Subject: arm and tool for stacking flat cartons

Hello,

We build end-of-line packing equipment and sell it from our catalogue to small carton and print shops. Their people still lift stacks of flat cartons by hand. We want to offer a six-axis collaborative arm with a linear end tool that grips a whole stack, lifts it, swings round and lays it on its side. We expect to sell 1000 a year.

A stack weighs 4 kg and stands 550 to 590 mm tall. The arm must carry 10 kg at its flange, tool included, at a reach of 1300 mm. The tool has to raise the stack at least 250 mm while the arm stands still. We need one stack every 10 seconds, and a taught point must repeat within 0.2 mm. Pallets may stand on any side, so the base must turn at least 300° each way. Two people lift arm and tool onto the pedestal, so together they may weigh 40 kg at most.

The pedestal has four M8 threads on a 170 mm circle and two 8 mm dowels, 124 mm apart. Customers also own other tools, so the arm's flange must follow ISO 9409-1-50-4-M6. Our control box supplies 48 V and a two-wire bus. Usual draw should be 350 W. Every shop has air at 6 bar.

The halls are dusty and sometimes get splashed: IP54. People work beside the arm without a fence, so ISO/TS 15066 applies, and ISO 13854 for gaps that close. If power or air fails, the arm must not come down and the tool must not let go.

Arm and tool, without the control box, should cost us no more than €15,000 to build.

Regards,
Product management

# The design

**What the load asks of six joints**

The stack takes 4 of the 10 kg, so the tool may weigh 6 kg with its hoses. I expect the common centre of gravity about 188 mm out from the flange and 181 mm below it.

Reach fixes the links: 612 mm from shoulder to elbow, 572.3 to the first wrist axis and 115.7 to the last, together 1300 mm. With the arm level and the tool ahead, the flange load brings 98 N × 1.465 m = 144 N m to the shoulder and 98 N × 0.853 m = 84 N m to the elbow. With the tool tilted to its worst, wrist 1 gets 98 N × 0.41 m = 40 N m. With the arm's own weight I estimate worst standing loads of 260, 129 and 49 N m.

A planetary reducer would be cheaper, but 3 arcminutes of backlash is 1.1 mm at 1300 mm, and I am allowed 0.2. So each joint gets a strain wave gear, 101 to 1, with a frameless motor on the same axis.

One module size for all six joints would be simplest to make. But gear, bearing and motor weigh 3.4 kg in the large size and 0.76 kg in the small. Three large ones at the wrist would add 8 kg, which is 93 N m more at the shoulder. That makes 353 N m against a peak of 330, and the whole would pass 40 kg. Six sizes would cost six sets of tools. I settle on three:

| Joints | Outside, mm | Rated / peak, N m | Speed |
|---|---|---|---|
| Base, shoulder | 151 | 178 / 330 | 120°/s |
| Elbow | 116 | 87 / 150 | 180°/s |
| Three wrists | 90 | 31 / 56 | 180°/s |

The large motor at its peak current gives 20.2 A × 0.22 N m/A × 101 = 449 N m before gear losses, so the 330 is there. At full speed the windings induce at most 38 V, which leaves 10 of the 48 V to drive the current.

The elbow is my compromise. Its standing load passes the rated torque but not the peak. The next gear is 142 mm across and would turn the elbow into a second shoulder, with 1.7 kg more in gear, bearing and motor alone. I keep the smaller one until product management answers the question below; its gear life has to be worked out.

**Holding still without power**

A spring-applied friction brake needs a magnet that pulls its springs back, here 780 N in the large joints. I let a pin do the holding. A four-armed steel star sits on the motor shaft, clamped so that it slips at 4 N m, which is 404 N m at the joint. When power goes, a small spring drops a pin between the arms. The solenoid that lifts it pulls with only 1.6 N. It leaves a short sag, which the brief forbids: the next arm may be a quarter turn away, and 90°/101 is 0.9° at the joint.

**Links, and seams that stay inside the skin**

The upper arm stands 175 mm beside the base axis and the forearm 48, so the elbow can fold with 126.8 − 54 − 42.5 = 30 mm between the tubes, up to 160° from straight, where the links meet. The upper tube is 6063, 107.95 × 3.175 mm, a stock inch size. Peak torque bends it with 330 N m / 26,600 mm³ = 12 MPa, so stiffness decides. A 60 × 3 mm tube would carry the load but bend 6.6 times as much. The forearm is 85 × 3 mm and gets its own extrusion die. Turned collars are bonded into both tubes and cross-pinned.

The housings are T-shaped, with a room that widens behind the neck. A die-casting core could not be drawn out of that. Milling the large one from solid starts with a 10.8 kg block. At 1000 to 3000 of each a year, and with the cost limit, sand casting in A356 wins: walls of 3.5 to 4.5 mm, then milled seats held to H7.

Outside bolt flanges would make every joint wider. Instead a spigot enters each neck, and countersunk screws slanted at 15° draw it home. Seventeen M4 clamp the large seam with about 17.5 kN, and 17.5 kN × 64 mm / 2 = 560 N m before the faces part. A PTFE ring and a rubber band cover the screws, and the band's lip keeps dust out. Only the seam between shoulder and upper arm has axial screws, twelve M4. Caps are moulded in PC-ABS and sit on foam gaskets.

**Wires that twist**

The base must turn 300° each way, not endlessly, so I need no slip rings. Power and bus run through the hollow shafts, with 205 to 255 mm of loose wire at each turning joint. A draw of 350 W is 7.3 A at 48 V. The fuse is 15 A, shared by three pairs of wires as far as the elbow. One pair behind a 6 A fuse serves the wrists. There are no hard stops; each board remembers its turns.

**A tool inside 6 kg**

A fork could lift a stack but not lay it over, so the tool clamps from top and bottom. An electric lift at 0.5 m/s would need 77 N × 0.5 m/s = 39 W for cylinder, slide and stack alone. A pin of the M8 tool socket carries at most 1.5 A, and 24 V × 1.5 A = 36 W. Air is there already: a 25 mm rodless cylinder lifts with 295 N over 300 mm, and a twin-rod slide clamps with 2 × 236 mm² × 0.6 MPa = 283 N over 80 mm.

These two units weigh 4.2 kg. Valves, plates, screws and hoses share the rest, so the 6061 plates are pocketed down to 2.5 mm walls and 1.5 mm floors. The stack leans on a box tube. Valves sit beside the bracket, and pilot-operated check valves on the lift's end cap lock both axes when air or power fails.

**Assembly and service**

Each module is built from the gear side, then from the cap side: brake, encoders, solenoid, board. The arm goes together upward from the base, each link plugged in before the next. A dowel in every neck lets the seam close one way only. Under a cap the board is in reach, and a brass knob lifts the brake pin by hand.

**Check**

- Reach 1300 mm: met, from shoulder axis to last wrist axis.
- 10 kg at the flange: met for short holds, missed as a lasting load. Tool and stack come to an estimated 9.97 kg, which leaves 30 g, or 1.5 m of the plant's air hose at 19 g a metre. So a strap on each arm tube carries the hose, with slack at the joints, and only its last loop hangs on the tool. 30 g is too thin for an estimate: the built tool must be weighed, and any excess milled off. Standing torques stay under the peaks. Stretched out, shoulder, elbow and the first two wrists pass their ratings, and the elbow does so whenever the loaded forearm lies near level; thermistors limit how long. A lasting load would take larger gears and motors in these four joints, and more mass; I have to ask product management whether short holds are enough. Elbow and wrist 1 have only 21 and 7 N m left up to their peaks, less what the friction brakes will weigh on them, so starts and stops must be gentle there; how gentle has to be worked out against the 10 s.
- Stack height: met, 530 to 610 mm for stacks of 550 to 590.
- Lift: met, 300 mm against 250.
- Mass: met as modelled, 34.9 kg. The friction brakes must fit into the 5.1 kg left. Gears, bearings and motors one size up would take 3.6 kg of it in the elbow and two wrists alone, so an arm for lasting loads may pass 40 kg.
- Base turn: met in the joint, 360° each way against 300. How the plant's hose follows outside has to be worked out. A lost turn count could overwind the wires, so a stop or a counter that runs without power must be added, in shoulder and wrists too.
- Pedestal, flange, 48 V, two-wire bus and 6 bar: met, with four holes on 170 mm, two 8 mm dowel holes 124 mm apart, four M6 on 50 mm, 48 V motors, an RS-485 pair and fittings for 10 bar.
- 10 s cycle: the planned moves add up to 7.7 s while nobody is within reach; heat to be tested. With someone there the lift stands still and the 10 s are missed; product management must say whether the work may wait.
- 0.2 mm, 350 W and IP54: to be tested.
- Power or air failure: missed to the letter, since the arm sags before its pins hold, by up to about 20 mm at 1300 mm from the shoulder alone. In every joint but the base a spring-applied friction brake with a hand release, which holds at any angle, must replace the pin; its size has to be worked out, it costs mass and power, and the drop until it grips is to be tested. Check valves lock the tool; how long the trapped air holds is to be tested. The base keeps its star, whose arms fail when caught at full speed: about 0.47 kN × 7.3 mm / 3.9 mm³ = 880 MPa, and C45 yields below 500. Another steel or shape has to be worked out, then tested.
- ISO 13854: missed at elbow and wrists. At the clamp 26 mm stay open between slide and end plate, against 25 for a finger; the other gaps are to be checked on the built tool. Pad and stack shut fully, so there the clamp's regulator must be set by measured force and pressure. The elbow must stop short of 160°, where its links would crush a hand, and the wrists before the tool closes on the arm; how far short has to be worked out, and it costs reach near the base.
- ISO/TS 15066: missed without a scanner, and to be tested with one. Beside people the clamp runs at 3 bar, 140 N; whether that still holds the stack in the swing is to be tested too. The lift pushes with 295 N, and the planned swing, 185° in 2.5 s, carries the stack 1 m out at 1.3 m/s on average. So a laser scanner must stop the lift and slow the arm while anyone is within reach, which costs cycle time. Pallets may stand on any side and hide people from it, so how many scanners it takes, and where they stand, has to be worked out. Contact is sensed from motor current and encoders.
- €15,000: not costed; gears, motors and castings have to be priced before release. Three module sizes, cast housings and the absence of torque sensors serve it; friction brakes and scanner don't.

Of these changes the model below has only the hose straps so far. Brakes, the base's star, the turn counts, scanner, the limits of elbow and wrists and the missing prices hold up its release; the larger gears wait for the answer.

design.py (build123d, millimetres) builds the pieces and their assembly, and ends with product, the parts list, where each made piece names the folder of its shop programs. Its other words: bodies: what moves as one, the first standing still; joins: how the copies of a body hold; joints: a tree, each at 0 in the pose drawn; stops: copies that meet at the end of a range; couples: gears, screws, belts and cables; springs: their two ends; order: each copy with the way it comes from, and how far; show: about six seconds of the product at work; stands: false if it is held, hung or bolted down; mounted: what a wall, door or bench holds; yearly: how many are made in a year; spec: the ratings, loads, sizes and flows of such a product; drives: what moves each axis; tools: tool points with their payload; harnesses: wires and cables with their ends, holds and runs, cut to length; tolerances: datums, sizes and fits that matter, by piece. Part 1 of 4:

FILE: design.py
"""Six-axis collaborative arm, 10 kg at 1300 mm, with an air-driven linear tool that clamps a stack."""

import math
from types import SimpleNamespace

from build123d import *


# ---- Axes
SHOULDER_Z = 127.3
UPPER_ARM = 612
FOREARM = 572.3
UPPER_ARM_Y = 175
WRIST_Y = 163.9
WRIST_STEP = 115.7
FLANGE_STEP = 92.2
FOREARM_Y = WRIST_Y - WRIST_STEP
RATIO = 101  # flexspline held, ring gear driven
ELBOW_LIMIT = 160  # each way from straight, where the links meet; the module by itself turns 360 each way

# ---- Pose
UPPER_ARM_RISE = 68
FOREARM_RISE = -5
WRIST_LEAN = 5.5
WRIST_SWING = 6
TOOL_ROLL = 4.5

# ---- Fasteners and fits
PITCH = {3: 0.5, 4: 0.7, 5: 0.8, 6: 1.0}
CLEARANCE = {3: 3.4, 4: 4.5, 5: 5.5, 6: 6.6}
HEAD = {3: 5.5, 4: 7, 5: 8.5, 6: 10}  # ISO 4762
KEY = {3: 2.5, 4: 3, 5: 4, 6: 5}
COUNTERBORE = {3: 6, 4: 7.5, 5: 9, 6: 11}
FLAT_HEAD, SUNK = 2.24, 0.2  # ISO 10642: the head in diameters, and how far it lies under the face
LEAD = 0.5  # lead-in chamfer
EDGE = 0.3
SLIP = 0.04  # play of a ground part in its seat
GEAR_PLAY = 0.02  # of the pilots that centre a strain wave gear's three parts on each other
SPIGOT_PLAY = 0.03  # off the shaft
BOND = 0.06  # play of a bonded seat
PRESS = 0.035
BEARING_GRIP = 0.01
DOWEL_GRIP = 0.02  # off the reamer, for dowels and bushes
CORD, CORD_GROOVE, CORD_DEPTH = 1.2, 1.6, 0.95  # face O-rings

# ---- What all joints share
RIM_SLANT = 18
CAP_SLANT = 11
BLEND = 0.08  # of a housing's radius
CAP_WALL = 2.2
CAP_ROOT = CAP_WALL / 2  # the radius where a screw's tower meets skirt and dome
CAP_BEAD, CAP_BEAD_H = 0.8, 4  # round the rim
CAP_PAD_X, CAP_PAD_H = (9, 27), 15  # on the small caps the bead rises to two pads, one on each side of the low screw
CAP_WASHER = (3.1, 6, 0.5)  # seals under each cap screw
DRAFT = 1
GASKET, GASKET_SET, GASKET_WIDE = 2, 1.35, 3  # closed-cell foam
CAP_SCREW_IN = 7.5  # from the skin
CAP_TOWER, CAP_SPIGOT, CAP_SINK, CAP_GRIP = 10.4, 7, 2, 6.5
LUG_D, LUG_DEEP = 10, 12
SEAM_GAP = 1
# A seam's screws climb toward the module, so they draw its spigot down on the neck's floor: with 17, 10 and 6.5 kN,
# which keep the faces shut up to 560, 240 and 115 N m; they also squeeze the neck round the spigot, and friction takes the torque
SEAM_SLANT = 15
SLIDE_RING, SLIDE_RING_GAP, SLIDE_RING_RIM, FLAT_RING = 0.5, 0.4, 3, 1.5
FLAT_RING_STRETCH = 0.015  # of its bore
LIP, LIP_TIP, LIP_PRESS = 1.5, 0.4, 0.3  # the band's lip wipes the face across the seam
SLIDE_RING_SLIT = 2.381
GEAR_PILOT = 2  # how far the ring gear enters the output bearing
POST_D = 8
POST_ANGLES = (55, 125, 235, 305)
LEAD_WINDOW = 6.5
ROTOR_OVER = 2  # the magnets pass the stack at each end
AIR_GAP = 0.6
# The star is light and springy: caught at 3030 rpm it brings 0.17 J, gives 0.6 mm and strikes with 0.7 kN
STAR, STAR_ARMS, STAR_ARM, STAR_ROOT, STAR_TIP = 1.9, 4, (8, 2), 8, 0.8
CARRIER = 3.04
BOARD = 1.6
BOARD_SPACER = 5
WIRE_NOTCH = 24
TIE_X, TIE_BAR, TIE_SLOT = -3, 2.5, (8, 3.2)  # the carrier plate's bar, to which the port's wires are tied
GROMMET_HOLE, GROMMET_LIP, GROMMET_NECK = 14, 1, 5  # in the middle of a board
# The 12 V coil gets 48 V for 0.1 s and pulls the dropped pin with 1.6 N, against a spring of 0.46 N; lifted, the spring has 0.87 N
SOLENOID_D, SOLENOID_H, SOLENOID_NOSE, SOLENOID_PITCH, SOLENOID_REACH, SOLENOID_POLE = 13, 18, 8, 0.75, 6, 8
PIN_D, PIN_OUT, PIN_DROP = 5, 11.3, 2.6
PIN_LENGTH = PIN_OUT + SOLENOID_POLE  # from the collar's underside to the pole
PIN_COLLAR, PIN_TAIL, PIN_PLAY = (11, 2), 8, 0.1
PIN_BUSH, PIN_BOSS = (4, 7, 8), 12  # DIN 179, in a boss of the housing
POLE_WASHER = (2.2, 4.5, 0.3)  # brass, between pin and pole: across it the residual magnetism holds only 0.02 N
PIN_SPRING = SimpleNamespace(wire=0.25, outer=3, coils=12, free=13.5, fitted=8)
KNOB_D, KNOB_H, KNOB_STEM, KNOB_SEAT = 6, 3, 2, 4
KNOB_FLOOR = PIN_LENGTH - KNOB_SEAT - 0.5
SHAFT_END, HUB_LIP, HUB_SCREW_Z = 9, 1, 2.3  # the shaft ends so far over the star
ENCODER_RING_H, SET_SCREW = 3.2, 6
RING_SETTING = 0.6  # each way: the output encoder's ring is set to its reading gap by a gauge that stands on the posts
READER, MOTOR_READER_H, OUTPUT_READER_H = (8, 4.4), 4.9, 2
SHIM = 0.5  # DIN 988, picked in steps of 0.1 until the star slips at its torque
PRELOAD_SQUEEZE = 0.3
CLIP_PLAY, SNAP_RING_GAP = 0.1, 12  # a groove is so much wider than its ring; the degrees that a snap ring stands open
TAB_WASHER, TAB_SLOT = 0.61, 4.763


def joint_tail(**sizes):
    """The cap end of a joint; its heights count from the rear rotor bearing."""
    t = SimpleNamespace(**sizes)
    t.shaft = t.rear_bearing[0]
    t.tube = t.pilot_bearing[0]
    t.pocket_z = t.rear_bearing[2] + t.preload_spring[3]
    t.deck_z = t.pocket_z + 1.4
    t.deck_r = t.pin_r + PIN_D / 2 + 0.3
    t.star_r = t.pin_r - PIN_BUSH[0] / 2 - 0.6
    t.star_z = t.deck_z + 0.8
    t.washer_z = t.star_z + STAR
    t.spring_z = t.washer_z + TAB_WASHER
    t.slot_z = t.washer_z - 0.5
    t.shim_z = t.spring_z + t.spring_room
    t.clip_z = t.shim_z + SHIM
    t.hub_z = t.clip_z + t.clip + 0.4
    t.shaft_top = t.washer_z + SHAFT_END
    t.disc_z = t.shaft_top + HUB_LIP
    t.ring_z = t.disc_z + 1.2
    t.board_z = t.ring_z + ENCODER_RING_H + 0.5 + OUTPUT_READER_H
    t.carrier_z = t.board_z - BOARD_SPACER - CARRIER
    t.pin_z = t.board_z - BOARD_SPACER - PIN_OUT
    return t


# Bearings: bore, outside, width. Wave springs: bore, outside, sheet, height. The gap pad lies under the bridges
ARM = joint_tail(
    name="Arm", rear_bearing=(30, 42, 7), pilot_bearing=(20, 27, 4), shaft_bore=24, tube_bore=17,
    preload_spring=(35, 41.6, 0.5, 2), spring_room=2, washer_d=42, star_hub=37, gap_pad=(19, 30), gap_pad_x=38.5,
    clip=1.5, clip_groove=28.6, clip_lug=5, pin_r=35, post_r=41.5, disc=(40, 54), ring_d=36,
    board_r=51.5, notch_y=40, lug_r=50.5, sockets={"J1": (-14, 14), "J2": (-25, 22.5), "J3": (32, 20), "J4": (-36, 12.5), "J5": (-16, 1), "J6": (15, 36)})
WRIST = joint_tail(
    name="Wrist", rear_bearing=(20, 32, 7), pilot_bearing=(15, 21, 4), shaft_bore=16, tube_bore=12,
    preload_spring=(26.4, 31.6, 0.4, 1.6), spring_room=1.1, washer_d=28, star_hub=27, gap_pad=(14, 20), gap_pad_x=30,
    clip=1.2, clip_groove=19, clip_lug=4, pin_r=28, post_r=33.5, disc=(31, 42), ring_d=28,
    board_r=39.5, notch_y=30, lug_r=37.5, sockets={"J1": (4, 15), "J2": (-10, 19), "J3": (18, 17), "J4": (-18, 11), "J6": (7.5, 23)})


def joint_size(**sizes):
    """A joint module: z runs from its seam to its cap, and its side port looks along +y."""
    s = SimpleNamespace(**sizes)
    s.r = s.outside / 2
    s.port_r = s.r - 0.5
    s.neck_r = s.r - FLAT_RING - SLIDE_RING
    s.neck_depth = s.band + 1.5
    s.seam_r = s.neck_r - SUNK - FLAT_HEAD * s.seam_screw / 2 * math.sin(math.radians(SEAM_SLANT))
    s.seam_sink = round(FLAT_HEAD * s.seam_screw + 2 * SUNK, 1)
    s.dowel_z = s.dowel[0] / 2 + 0.5 - s.band
    s.dowel_seat = s.dowel[0] - DOWEL_GRIP
    s.notch_z = s.dowel_z + s.dowel[0] / 2 + 0.5
    s.lug_r = s.r - CAP_SCREW_IN
    s.cross_z = s.gear_z + s.ring_w
    s.hat_z = s.cross_z + s.cross_w
    s.adapter_z = s.hat_z + s.hat_w
    s.seat_z = s.adapter_z + s.adapter_w
    s.front_z = s.seat_z - s.front_bearing[2]
    s.snap_z = s.front_z - s.snap_ring[2]
    s.nose_z = s.gear_z + 1
    s.cam_d = s.front_bearing[0] - 1
    s.stack_z = s.seat_z + 1 + s.coil
    s.rear_z = s.stack_z + s.stack + s.coil
    s.deck_z = s.rear_z + s.tail.deck_z
    s.can_r = s.motor_d / 2 + s.wall
    s.post_z = s.rear_z + s.tail.carrier_z
    s.gear_thread = s.gear_length - (s.seat_z - s.cross_z) + 1.5
    s.hat_seal_r = s.gear_pcd / 2 - CLEARANCE[s.screw] / 2 - 1.7
    s.ring_seal_r = s.ring_pcd / 2 - CLEARANCE[s.screw] / 2 - 1.7
    return s


# The first line of each is the skin; gears, motors and bearings are catalogue sizes
# Brake springs: bore, outside, sheet. The stars are shimmed to slip at 4, 1.9 and 0.68 N m, which is 404, 192 and 69 N m at the joints:
# 1.3 times the worst standing load or more, and within the gears' repeated peaks of 459, 204 and 70
# Snap rings, DIN 9927, under the front bearings: groove, breadth, thickness
# The motors give 0.22, 0.134 and 0.125 N m an ampere; at full speed the peaks of their line voltages are 38, 35 and 32 V
LARGE = joint_size(
    name="Large", outside=151, port_z=86.3, port_y=88.7, cap_top=82, crown=16, cap_screws=6, cap_start=0, band=12,
    wall=4.5, screw=5, screws=10, seam_screw=4, seam_screws=17, seam_length=12, seam_z=-6.5, dowel=(6, 12), spigot=130, dish_z=-3.5, output_length=30, tail=ARM,
    gear=32, gear_z=3, gear_d=142, gear_pcd=132, gear_screws=12, gear_length=45, race_d=116,
    ring_d=110, ring_pcd=100, pilot_d=90, teeth_d=82, ring_w=14, cross_w=24.4, hat_w=3.6, adapter_w=7,
    motor_d=85, stack=23, coil=5.5, stator_bore=63, rotor_bore=51, front_bearing=(40, 52, 7), snap_ring=(38.5, 2.3, 1.5), pilot_z=70, high_posts=4,
    brake_spring=(30.4, 40, 0.5), brake_springs=3, brake_squeeze=0.65, brake_newtons=260,
    motor_nm=2.4, amps=10.9, lead_gauge=16, bundle=4.4, rated=178, peak=330, speed=120)
MEDIUM = joint_size(
    name="Medium", outside=116, port_z=59, port_y=70, cap_top=67, crown=13, cap_screws=3, cap_start=30, band=10,
    wall=4, screw=4, screws=10, seam_screw=3, seam_screws=17, seam_length=10, seam_z=-5.7, dowel=(5, 10), spigot=100, dish_z=-3, output_length=20, tail=ARM,
    gear=25, gear_z=2, gear_d=110, gear_pcd=102, gear_screws=12, gear_length=35, race_d=89,
    ring_d=85, ring_pcd=77, pilot_d=70, teeth_d=64, ring_w=10, cross_w=20.7, hat_w=3.3, adapter_w=4,
    motor_d=70, stack=18, coil=5, stator_bore=51, rotor_bore=40, front_bearing=(35, 47, 7), snap_ring=(33.5, 2.3, 1.5), pilot_z=61, high_posts=2,
    brake_spring=(30.4, 40, 0.45), brake_springs=2, brake_squeeze=0.65, brake_newtons=185,
    motor_nm=1.25, amps=9.3, lead_gauge=16, bundle=3, rated=87, peak=150, speed=180)
SMALL = joint_size(
    name="Small", outside=90, port_z=54, port_y=61.7, cap_top=53, crown=11, cap_screws=3, cap_start=30, band=10,
    wall=3.5, screw=3, screws=8, seam_screw=3, seam_screws=11, seam_length=10, seam_z=-5.7, dowel=(4, 8), spigot=75, dish_z=-4.5, output_length=18, tail=WRIST,
    gear=17, gear_z=1.5, gear_d=80, gear_pcd=74, gear_screws=8, gear_length=30, race_d=64,
    ring_d=60, ring_pcd=54, pilot_d=48, teeth_d=44, ring_w=6.5, cross_w=17, hat_w=3, adapter_w=4,
    motor_d=60, stack=10, coil=4.5, stator_bore=43, rotor_bore=33, front_bearing=(25, 37, 7), snap_ring=(24.3, 1.5, 1.2), pilot_z=42, high_posts=4,
    brake_spring=(20.3, 28, 0.3), brake_springs=2, brake_squeeze=0.45, brake_newtons=95,
    motor_nm=0.5, amps=4, lead_gauge=20, bundle=3, rated=31, peak=56, speed=180)
SIZES = (LARGE, MEDIUM, SMALL)
ELBOW_PORT_Z = UPPER_ARM_Y - MEDIUM.port_z - FOREARM_Y

# ---- Base: four holes for M8 on a 170 circle, two 8 H7 dowel holes
BASE_SEAM = SHOULDER_Z - LARGE.port_z
BASE_D, BASE_OVER, BASE_PCD, BASE_HOLE, BASE_SPOT = 150, 190, 170, 8.5, 16
FOOT_R, FOOT_ROOT, FOOT_H = 13, 58, 13
BASE_WALL, BASE_FLOOR = 6, 4
DOWEL_X, DOWEL_D, DOWEL_DEEP = 62, 8, 8.5
INLET_Y, INLET_Z, INLET_BOSS, INLET_HOLE = -77, 15, (48, 28), 18
INLET_SCREWS, INLET_FLANGE = (30, 15), (38, 24, 3)
BASE_BOSS, BASE_BOSS_D = (10.5, -40, 13), 14  # under the clip of the socket's wires
SOCKET_SEAL, SOCKET_SEAL_SET = 0.5, 0.4  # under both sockets, free and squeezed

# ---- Tubes and their collars
UPPER_TUBE = SimpleNamespace(d=107.95, wall=3.175)  # 4 1/4 x 1/8 inch
FORE_TUBE = SimpleNamespace(d=85, wall=3)
COLLAR_RING, COLLAR_LAP, COLLAR_PLAY = 4, 25, 0.4  # bonded with epoxy
CROSS_PIN, CROSS_PIN_HOLE, CROSS_PIN_IN = 3, 3.1, 10  # through tube and collar: it clocks and locks them, and the wires are tied to it
SHOULDER_COLLAR = SimpleNamespace(size=LARGE, tube=UPPER_TUBE, d=151, flange=7)
UPPER_COLLAR = SimpleNamespace(size=MEDIUM, tube=UPPER_TUBE, d=115, flange=2)
ELBOW_COLLAR = SimpleNamespace(size=MEDIUM, tube=FORE_TUBE, d=115, flange=2)
WRIST_COLLAR = SimpleNamespace(size=SMALL, tube=FORE_TUBE, d=89, flange=2)
SHOULDER_PCD, SHOULDER_SCREWS, SHOULDER_START = 138.5, 12, 15
HOSE_STRAP, HOSE_STRAP_IN = (16, 1.2), 60  # width and thickness; from the forearm tube's far end
# The upper arm's strap sits at half its tube's length: nearer the elbow the parked tool's foot strikes it when wrist 1 folds back

# ---- Tool flange: ISO 9409-1-50-4-M6
FLANGE_FACE = SMALL.port_z - FLANGE_STEP
ISO_PCD, ISO_SPIGOT, ISO_RECESS, ISO_PIN, ISO_DEEP = 50, 63, 31.5, 6, 6.2
FLANGE_DOWEL, FLANGE_DOWEL_OUT = 10, 4
FLANGE_FLOOR = -24
SOCKET_ANGLE, SOCKET_R, SOCKET_Z, SOCKET_D, SOCKET_PITCH, SOCKET_SEAT, SOCKET_TAIL = -60, 44.4, -17, 8, 0.5, 13, 10
TOOL_BOARD_D, TOOL_BOARD_PCD, TOOL_SPACER = 58, 46, 3
TOOL_SOCKETS, TOOL_TIE_ANGLE = {"J1": (-2, -2), "J2": (2, -12)}, 155
PEG_D, PEG_PITCH, PEG_REACH = 1.7, 2.5, 8.43  # of the Molex Nano-Fit 105314 socket
TOOL_PINS = ["AI2", "AI3", "DI1", "DI0", "+24V", "DO1", "DO0", "GND"]

# ---- Tool: x runs out from the flange, z along the lift
RIB, SKIN, POCKET_R = 2.5, 1.5, 5  # wall, floor and corner of the pockets that keep the tool under 6 kg
BRACKET_W, BRACKET_H, BRACKET_END = 62, 100, 152
FLANGE_PLATE, SIDE_PLATE, CARRIAGE_PLATE = 9, 8, 12
SIDE_Y = BRACKET_W / 2 - SIDE_PLATE / 2
SIDE_SCREW_X, SIDE_SCREW_Z, END_SCREW_Z = BRACKET_END - CARRIAGE_PLATE / 2, 25, 41
WINDOW_X, WINDOW_L, WINDOW_H, WINDOW_R = 78.5, 119, 62, 7
RAIL_POCKET = 90  # its length: the rails stay solid at their ends, where the tool's twist bends them most
PILOT_H, PILOT_BORE = 3, 26
PIN_SLOT, PIN_SLOT_DEEP = (8, ISO_PIN + SLIP), FLANGE_DOWEL_OUT + 0.5  # radial: the pilot centres the tool, and the dowel only clocks it
CARRIAGE_SCREWS = (20, 76)
# The carriage plate's window passes between its threads
CARRIAGE_WINDOW = ((9, -31), (9, -20), (20, -20), (20, 20), (9, 20), (9, 31), (-9, 31), (-9, 3), (-20, 3), (-20, -20), (-9, -20), (-9, -31))
STAND_OFF = (4.3, 10, 30)  # it keeps the rear plate behind the stack, and leaves a way for the hoses
REAR_X, REAR_Y, REAR_Z = (101, 217), BRACKET_W / 2 + STAND_OFF[2], (-20, 59)
REAR_SCREW_Z, REAR_HOLES = (8, 42), ((205, -10), (205, 47))
REAR_WINDOW_X = (112, 199)
VALVE_X, VALVE_W, VALVE_Z, VALVE_SCREW_Z = 67, 18, (15, 57), (29, 45)
VALVE_BACK = ((101, 140), 22, (0, 57))  # x, thickness and z of the stations and their node behind the rear plate
CLIP_W, CLIP_BAND, CLIP_BEND, CLIP_GRIP, CLIP_HOLE, CLIP_REACH = 10, 1.2, 1, 2.6, 4.4, 8  # nylon P-clips for M4
HOSE_CLIP, CABLE_CLIP = 12, 5  # their bores
LOOP_CLIP_AT, CABLE_CLIP_AT = (104, -42), (14, -5)  # x and z of their screws in the far side plate
BARREL_CLIP_X, BARREL_CLIP_Z, LEAD_CLIP_AT = 198, (165, 70, -65), (186, -205)  # and in the barrel's back
SWITCH, SWITCH_GROOVE_X = (4, 3.5, 22), 167
BARREL_X, BARREL_W, BARREL_Z = (154, 204), 60, (-226, 258)
BARREL_TOP, SLOT_X = 278, 175
BARREL_FOOT = -239  # of barrel and guide: the shut clamp stays a finger's width from their metal (ISO 13854)
LIFT_BORE, LIFT_BORE_X, LIFT_RANGE = 25, 182, (-125, 175)
AIR_WAYS = ((170, 15), (195, -15), (198.5, 2))  # along the barrel
END_CAP_SCREWS = [(x, y) for x in (158.5, 199.5) for y in (-25, 25)]
TOP_PORT_X, TOP_PORT_Z, FOOT_PORT_X, FOOT_WAY_Z = (160, 171, 182, 193), 252, 170, -231
PLATE = 9.5
TOP_X, TOP_W, TOP_BORE, TOP_BORE_X = (154, 227), 82, 38, 190
TOP_SCREW_X, TOP_SCREW_Y, TAB_SCREW = (161, 199), BARREL_W / 2 + PLATE / 2, (215, 22)
TAB_END, TAB = 281, 12.7
TAB_LAND, TAB_BOSS = 4.5, 7.5  # round its pockets the tab bears on the stack with as much face as the pad
TOP_POCKET_HALF = ((156.5, 28), (167.5, 28), (167.5, 38.5), (192.5, 38.5), (192.5, 23), (181, 23), (168.5, 10))
CLEAR_Z, CLEAR_SCREW_Z = 203, (214, 253)
CHECK_W, CHECK_H, CHECK_THICK, CHECK_SCREW_X, CHECK_SCREW_Z = 46, 27, 16, (165.5, 187.5), 259
GUIDE, GUIDE_W, GUIDE_WALL = 15.875, 57.15, 1.2
BUFFER_H, BUFFER_PLUG, BUFFER_HEEL = 25, 10, 14  # the soft end under guide and barrel
GUIDE_SINK, RIVET_NUT_HOLE, RIVET_NUT_HEAD, RIVET_NUT_THREAD = 10.5, 6, 0.5, (-5.5, -10)
GUIDE_WINDOW_W, GUIDE_BRIDGE = 50, 18  # in the wall that faces the barrel
GUIDE_Z, GUIDE_SCREW_Y, GUIDE_SCREW_Z = (BARREL_FOOT, 264), -22, (-200, -110, 110, 220)
SLIDE_X, SLIDE_W, SLIDE_Y, SLIDE_Z = 153.5, 96, (-76, -49), (-265, -54)
SLIDE_BORE, SLIDE_BORE_X, SLIDE_ROD, CLAMP_STROKE = 20, 28, 10, 80
SLIDE_PORT_X, SLIDE_PORT_Z = (121, 111), -254
SPACER_X, SPACER_Z = (135, 197), (-263, -125)
SPACER_SCREW_Z, SLIDE_SCREW_X = (-213, -135), 145
TABLE_Y, TABLE_W, TABLE_TOP, TABLE_FOOT = (-96, -78), 80, -159, -371
FOOT_Z, FOOT_PLATE = -384, 12.7
FOOT_OUTLINE = ((104, -98, 5), (195, -98, 5), (195, -30, 7), (249, -30, 1), (249, 30, 1), (152, 30, 5), (104, -18, 5))
FOOT_HOLE, FOOT_HOLE_D = (158, -17), 58
FOOT_SCREWS = [(SLIDE_X + x, y) for x in (-15, 15) for y in (-86, -62)]
# The neck beside the hole carries the clamp's force, and stays solid
FOOT_POCKETS = (((106.5, -95.5), (131.5, -95.5), (131.5, -36), (126.5, -26), (126.5, 1), (106.5, -19)),
                ((145.5, -95.5), (161.5, -95.5), (161.5, -52), (145.5, -52)),
                ((175.5, -95.5), (192.5, -95.5), (192.5, -56), (175.5, -66)),
                ((155, 27.5), (155, 15), (168, 15), (183, 8), (198, -15), (246.5, -15), (246.5, 15), (209, 15), (209, 27.5)))
PAD_X, PAD_L, PAD_W, PAD_PLATE, PAD_RUBBER = 227, 44, 60, 8, (29, 56, 3)
PAD_CHAMFER, PAD_CORNER = 2, 1.5
PAD_POSTS, PAD_POST_D, PAD_POST_H = (22, 44), 12.7, 28

UP = (Align.CENTER, Align.CENTER, Align.MIN)
DOWN = (Align.CENTER, Align.CENTER, Align.MAX)
FLIP = Rot(180, 0, 0)
EAST, NORTH, ZENITH = Vector(1, 0, 0), Vector(0, 1, 0), Vector(0, 0, 1)


# ---- Sketches and features that many pieces use
def tan(degrees):
    return math.tan(math.radians(degrees))


def polar(r, degrees):
    return r * math.cos(math.radians(degrees)), r * math.sin(math.radians(degrees))


def ring_of(pcd, count, z=0, start=0):
    return [Pos(*polar(pcd / 2, start + 360 * k / count), z) for k in range(count)]


def facing(at, out):
    """A place whose z looks along out."""
    return Location(Plane(at, z_dir=out))


def chamfered(corners):
    """The points of an outline; a corner's third number is its chamfer."""
    points = []
    for k, corner in enumerate(corners):
        if len(corner) == 2:
            points.append(corner)
            continue
        for other in (corners[k - 1], corners[(k + 1) % len(corners)]):
            share = corner[2] / math.dist(corner[:2], other[:2])
            points.append(tuple(a + (b - a) * share for a, b in zip(corner[:2], other)))
    return points


def section(corners):
    """Half the section of a turned piece, through (radius, z) or (radius, z, chamfer)."""
    with BuildSketch(Plane.XZ) as sketch:
        with BuildLine():
            Polyline(*chamfered(corners), close=True)
        make_face()
    return sketch.sketch


def rounded(corners, plane=Plane.XY):
    """An outline through (x, y) or (x, y, radius)."""
    with BuildSketch(plane) as sketch:
        with BuildLine():
            Polyline(*[c[:2] for c in corners], close=True)
        make_face()
        for x, y, radius in (c for c in corners if len(c) == 3):
            fillet(sketch.vertices().sort_by_distance((x, y, 0))[0], radius)
    return sketch.sketch


def ring_section(bore, outside, z0, z1, *edge):
    return section([(bore / 2, z0), (outside / 2, z0, *edge), (outside / 2, z1, *edge), (bore / 2, z1)])


def block(x, y, z, mode=Mode.ADD):
    """A box between two values on each axis."""
    with Locations((sum(x) / 2, sum(y) / 2, sum(z) / 2)):
        Box(abs(x[1] - x[0]), abs(y[1] - y[0]), abs(z[1] - z[0]), mode=mode)


def across(width, middle=0):
    return middle - width / 2, middle + width / 2


def drilled(d, depth):
    Cylinder(d / 2, depth, align=DOWN, mode=Mode.SUBTRACT)


def tapped(d, depth):
    """A blind thread, with its core hole two pitches deeper."""
    drilled(d, depth)
    drilled(d - PITCH[d], depth + 2 * PITCH[d])


def counterbored(d, depth, sink=None):
    drilled(CLEARANCE[d], depth)
    drilled(COUNTERBORE[d], sink or d + 0.3)


def passage(d, *points):
    """An air way from point to point."""
    for a, b in zip(points, points[1:]):
        way = Vector(b) - Vector(a)
        with Locations(facing((Vector(a) + Vector(b)) / 2, way)):
            Cylinder(d / 2, way.length + d / 2, mode=Mode.SUBTRACT)
        d -= 0.2


def slanted(z, slant):
    return Plane.XY.offset(z).rotated((slant, 0, 0))


def rim_z(s, y=0, port_z=None):
    """The height of a housing's slanted rim, which just clears the top of the port."""
    return (port_z or s.port_z) + s.r - (s.r - y) * tan(RIM_SLANT)


def port_frame(s, port_z=None):
    return Pos(0, s.port_y, port_z or s.port_z) * Rot(-90, 0, 0)


def lug_spots(s, lift=0, port_z=None):
    spots = [polar(s.lug_r, s.cap_start + 360 * k / s.cap_screws) for k in range(s.cap_screws)]
    return [Pos(x, y, rim_z(s, y, port_z) + lift) for x, y in spots]


def post_spots(t, z=0):
    return [Pos(*polar(t.post_r, a), z) for a in POST_ANGLES]


def post_tops(s):
    """Where the slanted rim passes under the carrier plate, a post ends lower and carries a spacer"""
    return post_spots(s.tail, s.post_z)[:s.high_posts] + post_spots(s.tail, s.post_z - BOARD_SPACER)[s.high_posts:]


def seam_spots(s, r):
    """The slanted screws of a seam; with the dowel they are evenly spaced."""
    place = Pos(r, 0, s.seam_z + (s.neck_r - r) * tan(SEAM_SLANT)) * Rot(0, 90 + SEAM_SLANT, 0)
    return [Rot(0, 0, 90 + 360 * (k + 1) / (s.seam_screws + 1)) * place for k in range(s.seam_screws)]


def dowel_spot(s):
    """A neck's radial dowel lets the seam fit one way only; it stands where the housing leaves no room for a driver"""
    return facing((0, s.neck_r - SUNK, s.dowel_z), -NORTH)


def dowel_notch(s):
    """It is open to the spigot's end, so that the screws can draw the spigot home."""
    block(across(s.dowel[0] + SLIP), (0, s.r), (-s.neck_depth, s.notch_z), Mode.SUBTRACT)


def seam_threads(s):
    with Locations(*seam_spots(s, s.seam_r)):
        tapped(s.seam_screw, s.seam_length + 1.6 * PITCH[s.seam_screw])


def neck_section(s):
    """What is cut from a neck: the groove for the two rings, and the bore for a spigot."""
    groove = section([(s.neck_r, 0), (s.neck_r, -s.band), (s.r + 1, -s.band), (s.r + 1, 0)])
    r = s.spigot / 2
    bore = section([(0, 0), (0, -s.neck_depth), (r, -s.neck_depth), (r, -SEAM_GAP - LEAD), (r + LEAD + SEAM_GAP, 0)])
    return [*groove.faces(), *bore.faces()]


def neck(s, place, radial=True):
    revolve([place * face for face in neck_section(s)], Axis(place), mode=Mode.SUBTRACT)
    seam_holes(s, place, radial)


def seam_holes(s, place, radial=True):
    wall, sink = s.neck_r - s.spigot / 2, s.seam_sink / 2
    with Locations(place * dowel_spot(s)):
        Cylinder(s.dowel_seat / 2, 2 * wall + 1, mode=Mode.SUBTRACT)
    if radial:
        rim = Pos(0, 0, sink - FLAT_HEAD * s.seam_screw / 2)
        with Locations(*[place * spot * rim for spot in seam_spots(s, s.seam_r)]):  # countersunk under the rings
            drilled(CLEARANCE[s.seam_screw], wall + 1)
            Cone(1, sink, sink - 1, align=DOWN, mode=Mode.SUBTRACT)
            Cylinder(sink, sink, align=UP, mode=Mode.SUBTRACT)


# ---- Castings
def blend(s, port_z, side):
    """Fills one of the two valleys between body and port, and runs out to a point at each flank."""
    fill = BLEND * s.r
    with BuildPart() as web:
        with BuildSketch(Plane((0, 0, port_z), x_dir=EAST, z_dir=(0, -side, 1))):
            Ellipse(s.port_r - 0.4, s.r * math.sqrt(2) + fill)
            split(bisect_by=Plane.XZ, keep=Keep.BOTTOM)
        extrude(amount=fill + 2, both=True)
    return web.part


def shell_outside(s, port_z, foot_z):
    """The T of a housing."""
    with BuildPart() as shell:
        add([blend(s, port_z, side) for side in (-1, 1)])
        block(across(2 * s.r), (0, s.port_y - s.band), (s.band if foot_z else 0, 3 * port_z), Mode.INTERSECT)
        with Locations((0, 0, foot_z)):
            Cylinder(s.r, 2 * port_z + s.r, align=UP, rotation=(0, 0, -90))
        with Locations(port_frame(s, port_z) * Pos(0, 0, -SEAM_GAP)):
            Cylinder(s.port_r, s.port_y - SEAM_GAP, align=DOWN, rotation=(0, 0, 90))
        split(bisect_by=slanted(rim_z(s, 0, port_z), RIM_SLANT), keep=Keep.BOTTOM)
    return shell.part


def throat_corners(s, r, length, beyond):
    """The cored way through a neck, which widens to r behind the spigot's seat."""
    throat, z = s.spigot / 2 - 2, -s.neck_depth - 1
    return [(0, beyond), (throat, beyond), (throat, z, 2), (r, z - 1.5 * (r - throat), 5), (r, -length), (0, -length)]


def cap_lugs(s, port_z):
    with BuildPart() as lugs:
        for spot in lug_spots(s, -LUG_DEEP, port_z):
            x, y, z = spot.position
            with BuildSketch(Plane((x, y, z), x_dir=(x, y, 0), z_dir=ZENITH)):
                with Locations((CAP_SCREW_IN / 2, 0)):
                    SlotCenterToCenter(CAP_SCREW_IN, LUG_D)
            extrude(amount=LUG_DEEP + 4)
    return lugs.part


def pin_boss(s):
    """Leaves metal round the brake pin's bush in a cored room."""
    with Locations((-s.tail.pin_r, 0, s.seat_z)):
        Cylinder(PIN_BOSS / 2, s.deck_z + 1.5 - s.seat_z, align=UP, mode=Mode.SUBTRACT)


def housing_room(s, beyond=1):
    """The cored room under the cap and in the port, round the motor can"""
    ring_r, ring_top = s.gear_pcd / 2 - s.screw, s.seat_z + s.gear_thread + s.screw + 1
    gutter = [(ring_r, ring_top, 2), (ring_r, s.seat_z + s.wall, 3), (s.can_r, s.seat_z + s.wall, 3)]
    step = gutter if ring_r - s.can_r > 7 else [(s.can_r, ring_top, 3)]
    with BuildPart() as room:
        with Locations((0, 0, s.seat_z)):
            Cylinder(s.r - s.wall, rim_z(s, s.r) + beyond - s.seat_z, align=UP, rotation=(0, 0, -90))
        port = port_frame(s) * Rot(0, 0, 90)
        revolve(port * rounded(throat_corners(s, s.port_r - s.wall, s.port_y, beyond), Plane.XZ), Axis(port))
        can = [(0, 0), (s.r, 0), (s.r, ring_top, 2), *step, (s.can_r, s.deck_z + 1.5, 1), (0, s.deck_z + 1.5)]
        revolve(rounded(can, Plane.YZ), Axis.Z, mode=Mode.SUBTRACT)
        with Locations(*post_spots(s.tail, s.seat_z)):
            Cylinder(POST_D / 2, s.post_z + 1.5 - s.seat_z, align=UP, mode=Mode.SUBTRACT)
        pin_boss(s)
        add(cap_lugs(s, s.port_z), mode=Mode.SUBTRACT)
    return room.part


def housing_bores(s):
    """(diameter, depth) of the seats for gear, stator, windings and rear bearing, and of the shaft's way out."""
    bearing = s.tail.rear_bearing[1]
    return [(s.gear_d, s.seat_z), (s.motor_d + BOND, s.stack_z + s.stack), (s.motor_d - 2, s.rear_z + 1),
            (bearing, s.rear_z + s.tail.pocket_z), (bearing - 4.5, s.deck_z + 2)]


def bulkhead_recess(s):
    inner, outer, top = s.tail.rear_bearing[1] / 2 + 3.5, s.motor_d / 2 - 3, s.deck_z - 3.5
    with BuildPart() as recess:
        revolve(rounded([(inner, s.rear_z - 3), (outer, s.rear_z - 3), (outer, top, 3), (inner, top, 3)], Plane.XZ), Axis.Z)
        pin_boss(s)
    return recess.part


def make_housing(s, radial=True):
    t = s.tail
    bores = housing_bores(s)
    corners, z = [(0, 0)], 0
    for d, depth in bores:
        seat = d in (bores[0][0], bores[1][0], bores[3][0])
        corners += [(d / 2 + LEAD, z), (d / 2, z + LEAD), (d / 2, depth)] if seat else [(d / 2, z), (d / 2, depth)]
        z = depth
    with BuildPart() as housing:
        add(shell_outside(s, s.port_z, 0))
        add(housing_room(s), mode=Mode.SUBTRACT)
        revolve(section([*corners, (0, z)]), Axis.Z, mode=Mode.SUBTRACT)
        add(bulkhead_recess(s), mode=Mode.SUBTRACT)
        with Locations((0, 0, s.deck_z)):  # the brake star runs over this deck
            Cylinder(t.deck_r, 15, align=UP, mode=Mode.SUBTRACT)
        with Locations((-t.pin_r, 0, s.deck_z)):
            Cylinder(PIN_BOSS / 2 + 0.5, 3, align=UP, mode=Mode.SUBTRACT)
            drilled(PIN_BUSH[1] - DOWEL_GRIP, t.deck_z)
        with Locations(*post_tops(s)):
            Cylinder(POST_D / 2 + 0.5, 3, align=UP, mode=Mode.SUBTRACT)
            tapped(3, 7.5)
        with Locations(*[spot * FLIP for spot in ring_of(s.gear_pcd, s.gear_screws, s.seat_z)]):
            tapped(s.screw, s.gear_thread)
        with Locations(facing((0, s.can_r + 1, s.rear_z), NORTH)):  # for the motor leads
            drilled(LEAD_WINDOW, s.wall + 6)
        cap_seats(s, s.port_z)
        neck(s, port_frame(s), radial)
    return housing.part


def cap_seats(s, port_z):
    with Locations(*lug_spots(s, -CAP_SINK, port_z)):
        Cylinder(CAP_SPIGOT / 2 + 0.25, 2 * CAP_SINK, align=UP, mode=Mode.SUBTRACT)
        tapped(3, 6.5)


def make_shoulder_housing():
    """The large casting, with threads in the face of its port for the upper arm's flange."""
    with BuildPart() as housing:
        add(make_housing(LARGE, radial=False))
        with Locations(*[port_frame(LARGE) * spot for spot in ring_of(SHOULDER_PCD, SHOULDER_SCREWS, -SEAM_GAP, SHOULDER_START)]):
            tapped(4, 9.5)
    return housing.part


ELBOW_FOOT = Rot(0, 180, 0)


def elbow_room(beyond=1):
    s = MEDIUM
    with BuildPart() as room:
        foot, port = FLIP * Rot(0, 0, 90), port_frame(s, ELBOW_PORT_Z) * Rot(0, 0, 90)
        height = rim_z(s, s.r, ELBOW_PORT_Z) + beyond
        revolve(foot * rounded(throat_corners(s, s.r - s.wall, height, beyond), Plane.XZ), Axis.Z)
        revolve(port * rounded(throat_corners(s, s.port_r - s.wall, s.port_y, beyond), Plane.XZ), Axis(port))
        add(cap_lugs(s, ELBOW_PORT_Z), mode=Mode.SUBTRACT)
    return room.part


def make_elbow_housing():
    with BuildPart() as elbow:
        add(shell_outside(MEDIUM, ELBOW_PORT_Z, SEAM_GAP))
        add(elbow_room(), mode=Mode.SUBTRACT)
        cap_seats(MEDIUM, ELBOW_PORT_Z)
        neck(MEDIUM, ELBOW_FOOT)
        neck(MEDIUM, port_frame(MEDIUM, ELBOW_PORT_Z))
    return elbow.part


def foot_outline(angle, z=0, grow=0):
    """One of the base's four lugs, seen from above."""
    root, half = BASE_D / 2 - BASE_WALL - 2, FOOT_ROOT / 2 + grow
    tip = BASE_OVER / 2 + grow
    corners = [(root, -half), (tip, -FOOT_R - grow + 2, FOOT_R), (tip, FOOT_R + grow - 2, FOOT_R), (root, half)]
    return rounded(corners, Plane.XY.offset(z).rotated((0, 0, angle)))


def base_room(beyond=1):
    with BuildPart() as room:
        corners = throat_corners(LARGE, BASE_D / 2 - BASE_WALL, BASE_SEAM - BASE_FLOOR, beyond)
        corners[4] += (3,)
        revolve(Pos(0, 0, BASE_SEAM) * rounded(corners, Plane.YZ), Axis.Z)
        with BuildSketch():  # pads over the dowel holes
            with PolarLocations(DOWEL_X + 5, 2):
                SlotCenterToCenter(10, 2 * DOWEL_D)
        extrude(amount=DOWEL_DEEP + 6, mode=Mode.SUBTRACT)
        with Locations(BASE_BOSS):
            drilled(BASE_BOSS_D, BASE_BOSS[2])
    return room.part


INLET = Location(Plane((0, INLET_Y, INLET_Z), x_dir=EAST, z_dir=-NORTH))
INLET_SPOTS = [Pos(x, y) for x in across(INLET_SCREWS[0]) for y in across(INLET_SCREWS[1])]


def make_base():
    with BuildPart() as base:
        Cone(*[BASE_D / 2 + z * tan(DRAFT) for z in (BASE_SEAM - LARGE.band, SEAM_GAP - LARGE.band)], BASE_SEAM - SEAM_GAP, align=UP)
        for angle in range(45, 360, 90):
            extrude(foot_outline(angle), FOOT_H, dir=ZENITH, taper=DRAFT)
        block(across(INLET_BOSS[0]), (INLET_Y, INLET_Y + 12), (0, INLET_BOSS[1]))
        add(base_room(), mode=Mode.SUBTRACT)
        neck(LARGE, Pos(0, 0, BASE_SEAM))
        with Locations(*ring_of(BASE_PCD, 4, FOOT_H, 45)):
            drilled(BASE_HOLE, FOOT_H)
            drilled(BASE_SPOT, 1.5)
        with Locations(*[spot * FLIP for spot in ring_of(2 * DOWEL_X, 2)]):
            drilled(DOWEL_D, DOWEL_DEEP)
        with Locations(BASE_BOSS):
            tapped(4, 8.5)
        with Locations(INLET):
            drilled(INLET_HOLE, 14)
            with Locations(*INLET_SPOTS):
                tapped(3, 6)
    return base.part


# ---- Caps, gaskets and seam rings
def cap_body(s, inset=0, below=1):
    """The cap as a full dome, or, with its wall as inset, the room in it."""
    foot, height = rim_z(s, -s.r) - below, 2 * s.r
    r = s.r - CAP_BEAD - inset + below * tan(DRAFT)
    with BuildPart() as dome:
        with Locations(Pos(0, 0, foot) * Rot(0, 0, -90 if inset else 90)):
            if not inset:
                Cone(r + CAP_BEAD, r + CAP_BEAD - height * tan(DRAFT), height, align=UP)
                split(bisect_by=cap_parting(s).offset(CAP_BEAD_H), keep=Keep.BOTTOM)
            Cone(r, r - height * tan(DRAFT), height, align=UP)
        split(bisect_by=slanted(s.port_z + s.cap_top, CAP_SLANT).offset(-inset), keep=Keep.BOTTOM)
        fillet(dome.faces().sort_by(Axis.Z)[-1].edges(), s.crown - inset)
        if s is SMALL and not inset:
            add(cap_pads(s, foot, r + CAP_BEAD))
    return dome.part


def cap_pads(s, foot, r):
    with BuildPart() as pads:
        with BuildSketch(Plane.XY.offset(foot)):
            with Locations(*[(x, -s.r) for x in across(sum(CAP_PAD_X))]):
                Rectangle(CAP_PAD_X[1] - CAP_PAD_X[0], s.r)
        extrude(amount=s.r, taper=DRAFT)
        with Locations(Pos(0, 0, foot) * Rot(0, 0, 90)):
            Cone(r, r - s.r * tan(DRAFT), s.r, align=UP, mode=Mode.INTERSECT)
        split(bisect_by=cap_parting(s).offset(CAP_PAD_H), keep=Keep.BOTTOM)
    return pads.part


def cap_parting(s):
    return slanted(rim_z(s), RIM_SLANT).offset(GASKET_SET)


def cap_hollow(s, below=2):
    """The room in a cap, less the towers of its screws."""
    with BuildPart() as room:
        add(cap_body(s, CAP_WALL, below))
        with BuildSketch(Plane.XY.offset(rim_z(s, -s.r) - below - 1)):
            with PolarLocations(s.lug_r + CAP_SCREW_IN / 2, s.cap_screws, s.cap_start):
                SlotCenterToCenter(CAP_SCREW_IN, CAP_TOWER)
        extrude(amount=2 * s.r, taper=-0.6 * DRAFT, mode=Mode.SUBTRACT)
        fillet(room.edges(Select.NEW).filter_by(lambda edge: edge.center().Z > rim_z(s, -s.r)), CAP_ROOT)
    return room.part


def cap_spigots(s):
    """They locate the cap and set the gasket's squeeze."""
    with BuildPart() as spigots:
        with Locations(*lug_spots(s, -CAP_SINK)):
            Cone(CAP_SPIGOT / 2, CAP_SPIGOT / 2 + 5 * tan(DRAFT), 5, align=UP)
    return spigots.part


def cap_wells(s):
    """The wells in which the cap's screws lie."""
    r, hole = COUNTERBORE[3] / 2 + 0.3, CLEARANCE[3] / 2
    well = section([(0, 0), (hole, 0), (hole + 0.1, CAP_GRIP), (r, CAP_GRIP), (r + s.r * tan(DRAFT), CAP_GRIP + s.r), (0, CAP_GRIP + s.r)])
    with BuildPart() as wells:
        for spot in lug_spots(s, -CAP_SINK):
            revolve(spot * well, Axis(spot))
    return wells.part


def make_cap(s):
    with BuildPart() as cap:
        add(cap_body(s))
        split(bisect_by=cap_parting(s))
        add(cap_hollow(s), mode=Mode.SUBTRACT)
        add(cap_spigots(s))
        add(cap_wells(s), mode=Mode.SUBTRACT)
    return cap.part


def gasket_axes(s):
    """Half axes of the gasket's outer and inner ellipse."""
    return [(r, r / math.cos(math.radians(RIM_SLANT))) for r in (s.r - 0.2, s.r - 0.3 - GASKET_WIDE)]


def make_cap_gasket(s):
    outer, inner = gasket_axes(s)
    with BuildPart() as gasket:
        with BuildSketch():
            Ellipse(*outer)
            Ellipse(*inner, mode=Mode.SUBTRACT)
        extrude(amount=GASKET)
    return gasket.part


def slide_ring_corners(s):
    seat, step = s.neck_r + SLIDE_RING, SLIDE_RING_RIM - s.band
    return [(s.neck_r, -s.band), (s.port_r, -s.band), (s.port_r, step), (seat, step), (seat, -SLIDE_RING_GAP), (s.neck_r, -SLIDE_RING_GAP, 0.1)]


def make_slide_ring(s):
    """A slit PTFE ring; it covers the seam screws and the dowel and carries the band, beside which its rim shows."""
    with BuildPart() as ring:
        revolve(section(slide_ring_corners(s)), Axis.Z)
        block(across(SLIDE_RING_SLIT), (0, s.r), (-s.band, 0), Mode.SUBTRACT)
    return ring.part


def flat_ring_corners(s):
    """The band as moulded; stretched on, it stands as much proud as its bore is drawn under size"""
    bore, low = (s.r - FLAT_RING) * (1 - FLAT_RING_STRETCH), SLIDE_RING_RIM - s.band
    lip = [(s.r - 2 * LIP_TIP, LIP_PRESS), (s.r - 3 * LIP_TIP, LIP_PRESS), (s.r - FLAT_RING + 0.2, -LIP)]
    return [(bore, low), (s.r, low, EDGE), (s.r, -LIP), *lip, (bore, -LIP)]


def turned(corners):
    with BuildPart() as piece:
        revolve(section(corners), Axis.Z)
    return piece.part


def make_flat_ring(s):
    return turned(flat_ring_corners(s))


# ---- Tubes
def tube_start(c):
    """How far beyond its port's seam a collar lets the tube begin; a wide flange has a ring under the tube's foot."""
    return c.flange + (COLLAR_RING if c.d > c.tube.d + 12 else 0)


UPPER_TUBE.length = UPPER_ARM - LARGE.port_y - MEDIUM.port_y - tube_start(SHOULDER_COLLAR) - tube_start(UPPER_COLLAR)
FORE_TUBE.length = FOREARM - MEDIUM.port_y - SMALL.port_y - tube_start(ELBOW_COLLAR) - tube_start(WRIST_COLLAR)

def make_tube(tube):
    with BuildPart() as piece:
        with BuildSketch():
            Circle(tube.d / 2)
            Circle(tube.d / 2 - tube.wall, mode=Mode.SUBTRACT)
        extrude(amount=tube.length)
        cross_holes(tube, CROSS_PIN_IN, tube.length - CROSS_PIN_IN)
    return piece.part


def cross_holes(tube, *heights):
    with Locations(*[facing((0, tube.d / 2, z), NORTH) for z in heights]):
        drilled(CROSS_PIN_HOLE, tube.d)


def cross_pin_spot(c):
    return facing((0, 0, tube_start(c) + CROSS_PIN_IN), NORTH)


def make_cross_pin(tube):
    with BuildPart() as pin:
        Cylinder(CROSS_PIN / 2, tube.d - 2 * SUNK)
    return pin.part


def make_hose_strap(tube):
    """Holds the plant's air hose to the arm; drawn as wound on the bare tube, without the hose."""
    width, thick = HOSE_STRAP
    with BuildPart() as strap:
        revolve(ring_section(tube.d - PRESS, tube.d + 2 * thick, 0, width), Axis.Z, 358)
    return strap.part


def collar_corners(c):
    s, start = c.size, tube_start(c)
    spigot, sleeve = (s.spigot - SPIGOT_PLAY) / 2, (c.tube.d - COLLAR_PLAY) / 2 - c.tube.wall
    low, top = -s.neck_depth + 0.5, start + COLLAR_LAP
    lining = c.tube.d / 2 - c.tube.wall - 3
    mouth = s.spigot / 2 - (4 if c is SHOULDER_COLLAR else 10)
    step = [(s.neck_r, -SEAM_GAP), (s.neck_r, 0), (c.d / 2, 0, EDGE)]
    ring = [(c.tube.d / 2 + 4, c.flange), (c.tube.d / 2 + 4, start, 1.5)] if start > c.flange else []
    waist = -SEAM_GAP - 2 if mouth > lining else start
    return [(mouth, low, LEAD), (spigot, low, LEAD), (spigot, -SEAM_GAP), *step, (c.d / 2, c.flange, 1), *ring,
            (sleeve, start), (sleeve, top, 1), (lining, top, LEAD), (lining, waist), (mouth, waist)]


def make_collar(c):
    with BuildPart() as collar:
        revolve(section(collar_corners(c)), Axis.Z)
        dowel_notch(c.size)
        cross_holes(c.tube, tube_start(c) + CROSS_PIN_IN)
        if c is SHOULDER_COLLAR:
            with Locations(*ring_of(SHOULDER_PCD, SHOULDER_SCREWS, c.flange, SHOULDER_START)):
                counterbored(4, c.flange + SEAM_GAP)
        else:
            seam_threads(c.size)
    return collar.part


# ---- Turned pieces of a joint
def output_flange_corners(s):
    spigot, dish, tube = (s.spigot - SPIGOT_PLAY) / 2, (s.ring_pcd + HEAD[s.screw]) / 2 + 0.75, s.tail.tube / 2
    pilot, low = (s.ring_d + GEAR_PLAY) / 2, -s.neck_depth
    return [(dish, low, LEAD), (spigot, low, LEAD), (spigot, s.gear_z, LEAD), (pilot + 2.5, s.gear_z), (pilot + 2.5, s.gear_z + 2, EDGE),
            (pilot, s.gear_z + 2, LEAD), (pilot, s.gear_z), (tube, s.gear_z, EDGE), (tube, s.dish_z, EDGE), (dish, s.dish_z)]


def cord_groove(r, z0, z1):
    revolve(ring_section(2 * r - CORD_GROOVE, 2 * r + CORD_GROOVE, z0, z1), Axis.Z, mode=Mode.SUBTRACT)


def make_output_flange(s):
    with BuildPart() as flange:
        revolve(section(output_flange_corners(s)), Axis.Z)
        cord_groove(s.ring_seal_r, s.gear_z - CORD_DEPTH, s.gear_z)
        with Locations(*ring_of(s.ring_pcd, s.screws, s.gear_z)):
            drilled(CLEARANCE[s.screw], s.gear_z - s.dish_z)
        seam_threads(s)
        dowel_notch(s)
    return flange.part


def cable_tube_corners(s, stock=0):
    t = s.tail
    seat = (t.tube + BEARING_GRIP) / 2 + stock
    r, ring_z, pilot_top = t.tube / 2, s.rear_z + t.ring_z, s.pilot_z + t.pilot_bearing[2] + 1
    ring_seat, step, top = r - 0.5 - GEAR_PLAY / 2, ring_z - RING_SETTING, ring_z + ENCODER_RING_H + RING_SETTING
    return [(t.tube_bore / 2, s.dish_z, 0.8), (r - BOND / 2, s.dish_z, EDGE), (r - BOND / 2, s.gear_z), (r + 1, s.gear_z), (r + 1, s.pilot_z, 0.2),
            (seat, s.pilot_z), (seat, pilot_top), (r - 0.15, pilot_top + 0.5), (r - 0.15, step),
            (ring_seat, step), (ring_seat, top, 0.2), (t.tube_bore / 2, top, LEAD)]


def make_cable_tube(s):
    """Turns with the output: it keeps the wires off the motor shaft and carries the output encoder's ring.
    Its bond cures in the shut joint, where the pilot bearing, deep in the shaft, holds it true."""
    return turned(cable_tube_corners(s))


def adapter_corners(s):
    bearing, outer, low = s.front_bearing[1] / 2, (s.gear_d - GEAR_PLAY) / 2, s.front_z - 1.5
    return [(bearing - 2, low, EDGE), (bearing + 2.3, low, EDGE), (bearing + 2.3, s.adapter_z), (outer, s.adapter_z, EDGE),
            (outer, s.seat_z, LEAD), (bearing + GEAR_PLAY / 2, s.seat_z, LEAD), (bearing + GEAR_PLAY / 2, s.front_z), (bearing - 2, s.front_z)]


def make_adapter_plate(s):
    with BuildPart() as plate:
        revolve(section(adapter_corners(s)), Axis.Z)
        cord_groove(s.hat_seal_r, s.adapter_z, s.adapter_z + CORD_DEPTH)
        with Locations(*ring_of(s.gear_pcd, s.gear_screws, s.seat_z)):
            drilled(CLEARANCE[s.screw], s.adapter_w)
    return plate.part


def shaft_seats(s):
    """(diameter, from, to) of the ground seats: wave generator, front bearing, rear bearing."""
    return [(s.cam_d + PRESS, s.nose_z, s.nose_z + s.ring_w), (s.front_bearing[0] + BEARING_GRIP, s.nose_z + s.ring_w, s.seat_z),
            (s.tail.shaft + BEARING_GRIP, s.rear_z, s.rear_z + s.tail.shaft_top)]


def motor_shaft_corners(s, stock=0):
    t = s.tail
    (cam, nose, cam_top), (front, _, _), (rear, _, top) = [(d / 2 + stock, a, b) for d, a, b in shaft_seats(s)]
    rotor, rotor_top = (s.rotor_bore - BOND) / 2, s.stack_z + s.stack + ROTOR_OVER
    front_shoulder, rear_shoulder = s.front_bearing[0] / 2 + 1.5, t.shaft / 2 + 1.5
    pilot, pilot_top = (t.pilot_bearing[1] + GEAR_PLAY) / 2, s.pilot_z + t.pilot_bearing[2] + 0.5
    way = t.pilot_bearing[1] / 2 + 0.25  # by which the pilot bearing comes to its seat
    return [(way, nose, EDGE), (cam, nose, LEAD), (cam, cam_top), (front, cam_top, 0.2), (front, s.seat_z),
            (front_shoulder, s.seat_z), (front_shoulder, s.seat_z + 2), (rotor, s.seat_z + 2, LEAD), (rotor, rotor_top),
            (s.rotor_bore / 2 + 1.5, rotor_top), (s.rotor_bore / 2 + 1.5, rotor_top + 1.5, EDGE), (rear_shoulder, rotor_top + 1.5),
            (rear_shoulder, s.rear_z), (rear, s.rear_z), (rear, top, LEAD), (t.shaft_bore / 2, top),
            (t.shaft_bore / 2, pilot_top), (pilot, pilot_top), (pilot, s.pilot_z - 1), (way, s.pilot_z - 2)]


def clip_groove(s):
    """(diameter, from, to) of the DIN 471 groove."""
    z = s.rear_z + s.tail.clip_z + s.tail.clip
    return s.tail.clip_groove, z - s.tail.clip - CLIP_PLAY, z


def snap_groove(s):
    """(diameter, from, to) of the DIN 9927 groove."""
    return s.snap_ring[0], s.snap_z, s.front_z + CLIP_PLAY


def make_motor_shaft(s):
    with BuildPart() as shaft:
        revolve(section(motor_shaft_corners(s)), Axis.Z)
        for d, low, high in (snap_groove(s), clip_groove(s)):
            revolve(ring_section(d, d + 4, low, high), Axis.Z, mode=Mode.SUBTRACT)
        with Locations((0, 0, s.rear_z + s.tail.slot_z)):  # drives the friction washer by its tabs
            Box(2 * s.tail.clip_groove, TAB_SLOT, s.tail.shaft_top, align=UP, mode=Mode.SUBTRACT)
    return shaft.part


def friction_ring_corners(t):
    r, low = t.shaft / 2, t.rear_bearing[2]
    face = t.rear_bearing[1] / 2 - 3
    return [(r + 0.05, low, EDGE), (r + 1.75, low), (r + 1.75, t.star_z - 1.2), (face, t.star_z - 1.2), (face, t.star_z, 0.2), (r + 0.05, t.star_z, 0.2)]


def make_friction_ring(t):
    return turned(friction_ring_corners(t))


def encoder_hub_corners(t):
    bore, pilot = (t.shaft + SLIP) / 2, (t.disc[0] - BOND) / 2
    return [(bore, t.hub_z, EDGE), (pilot + 2, t.hub_z, EDGE), (pilot + 2, t.disc_z), (pilot, t.disc_z), (pilot, t.disc_z + 0.6, 0.2),
            (t.shaft_bore / 2 + 0.5, t.disc_z + 0.6), (t.shaft_bore / 2 + 0.5, t.shaft_top), (bore, t.shaft_top)]


def hub_screw_spot(t):
    """Both encoders come off by a set screw, which a key reaches through the port or from under the cap."""
    return facing((0, (t.shaft + BEARING_GRIP) / 2 + SET_SCREW, t.hub_z + HUB_SCREW_Z), NORTH)


def ring_screw_spot(t):
    return facing((0, (t.tube - 1 - GEAR_PLAY) / 2 + SET_SCREW, t.ring_z + ENCODER_RING_H / 2), NORTH)


def make_encoder_hub(t):
    with BuildPart() as hub:
        revolve(section(encoder_hub_corners(t)), Axis.Z)
        with Locations(hub_screw_spot(t)):
            Cylinder(3 / 2, 2 * SET_SCREW + 1, mode=Mode.SUBTRACT)
    return hub.part


def brake_pin_corners():
    tail, collar, top = (PIN_BUSH[0] - PIN_PLAY) / 2, PIN_COLLAR[0] / 2, PIN_LENGTH - POLE_WASHER[2]
    return [(0, -PIN_TAIL), (tail, -PIN_TAIL, LEAD), (tail, 0, EDGE), (collar, 0, 0.1), (collar, PIN_COLLAR[1], 0.1), (PIN_D / 2, PIN_COLLAR[1], EDGE),
            (PIN_D / 2, top, 0.1), (KNOB_STEM / 2, top), (KNOB_STEM / 2, KNOB_FLOOR), (0, KNOB_FLOOR)]


def release_knob_corners():
    stem, foot, head = (KNOB_STEM - BOND) / 2, PIN_LENGTH - KNOB_SEAT, PIN_OUT + SOLENOID_H + PIN_DROP
    return [(0, foot), (stem, foot, EDGE), (stem, head), (KNOB_D / 2, head, 1), (KNOB_D / 2, head + KNOB_H, EDGE), (0, head + KNOB_H)]


def make_release_knob():
    """Bonded into the pin through the solenoid's top: it ends the pin's drop, and lifts the pin by hand when the cap is off."""
    return turned(release_knob_corners())
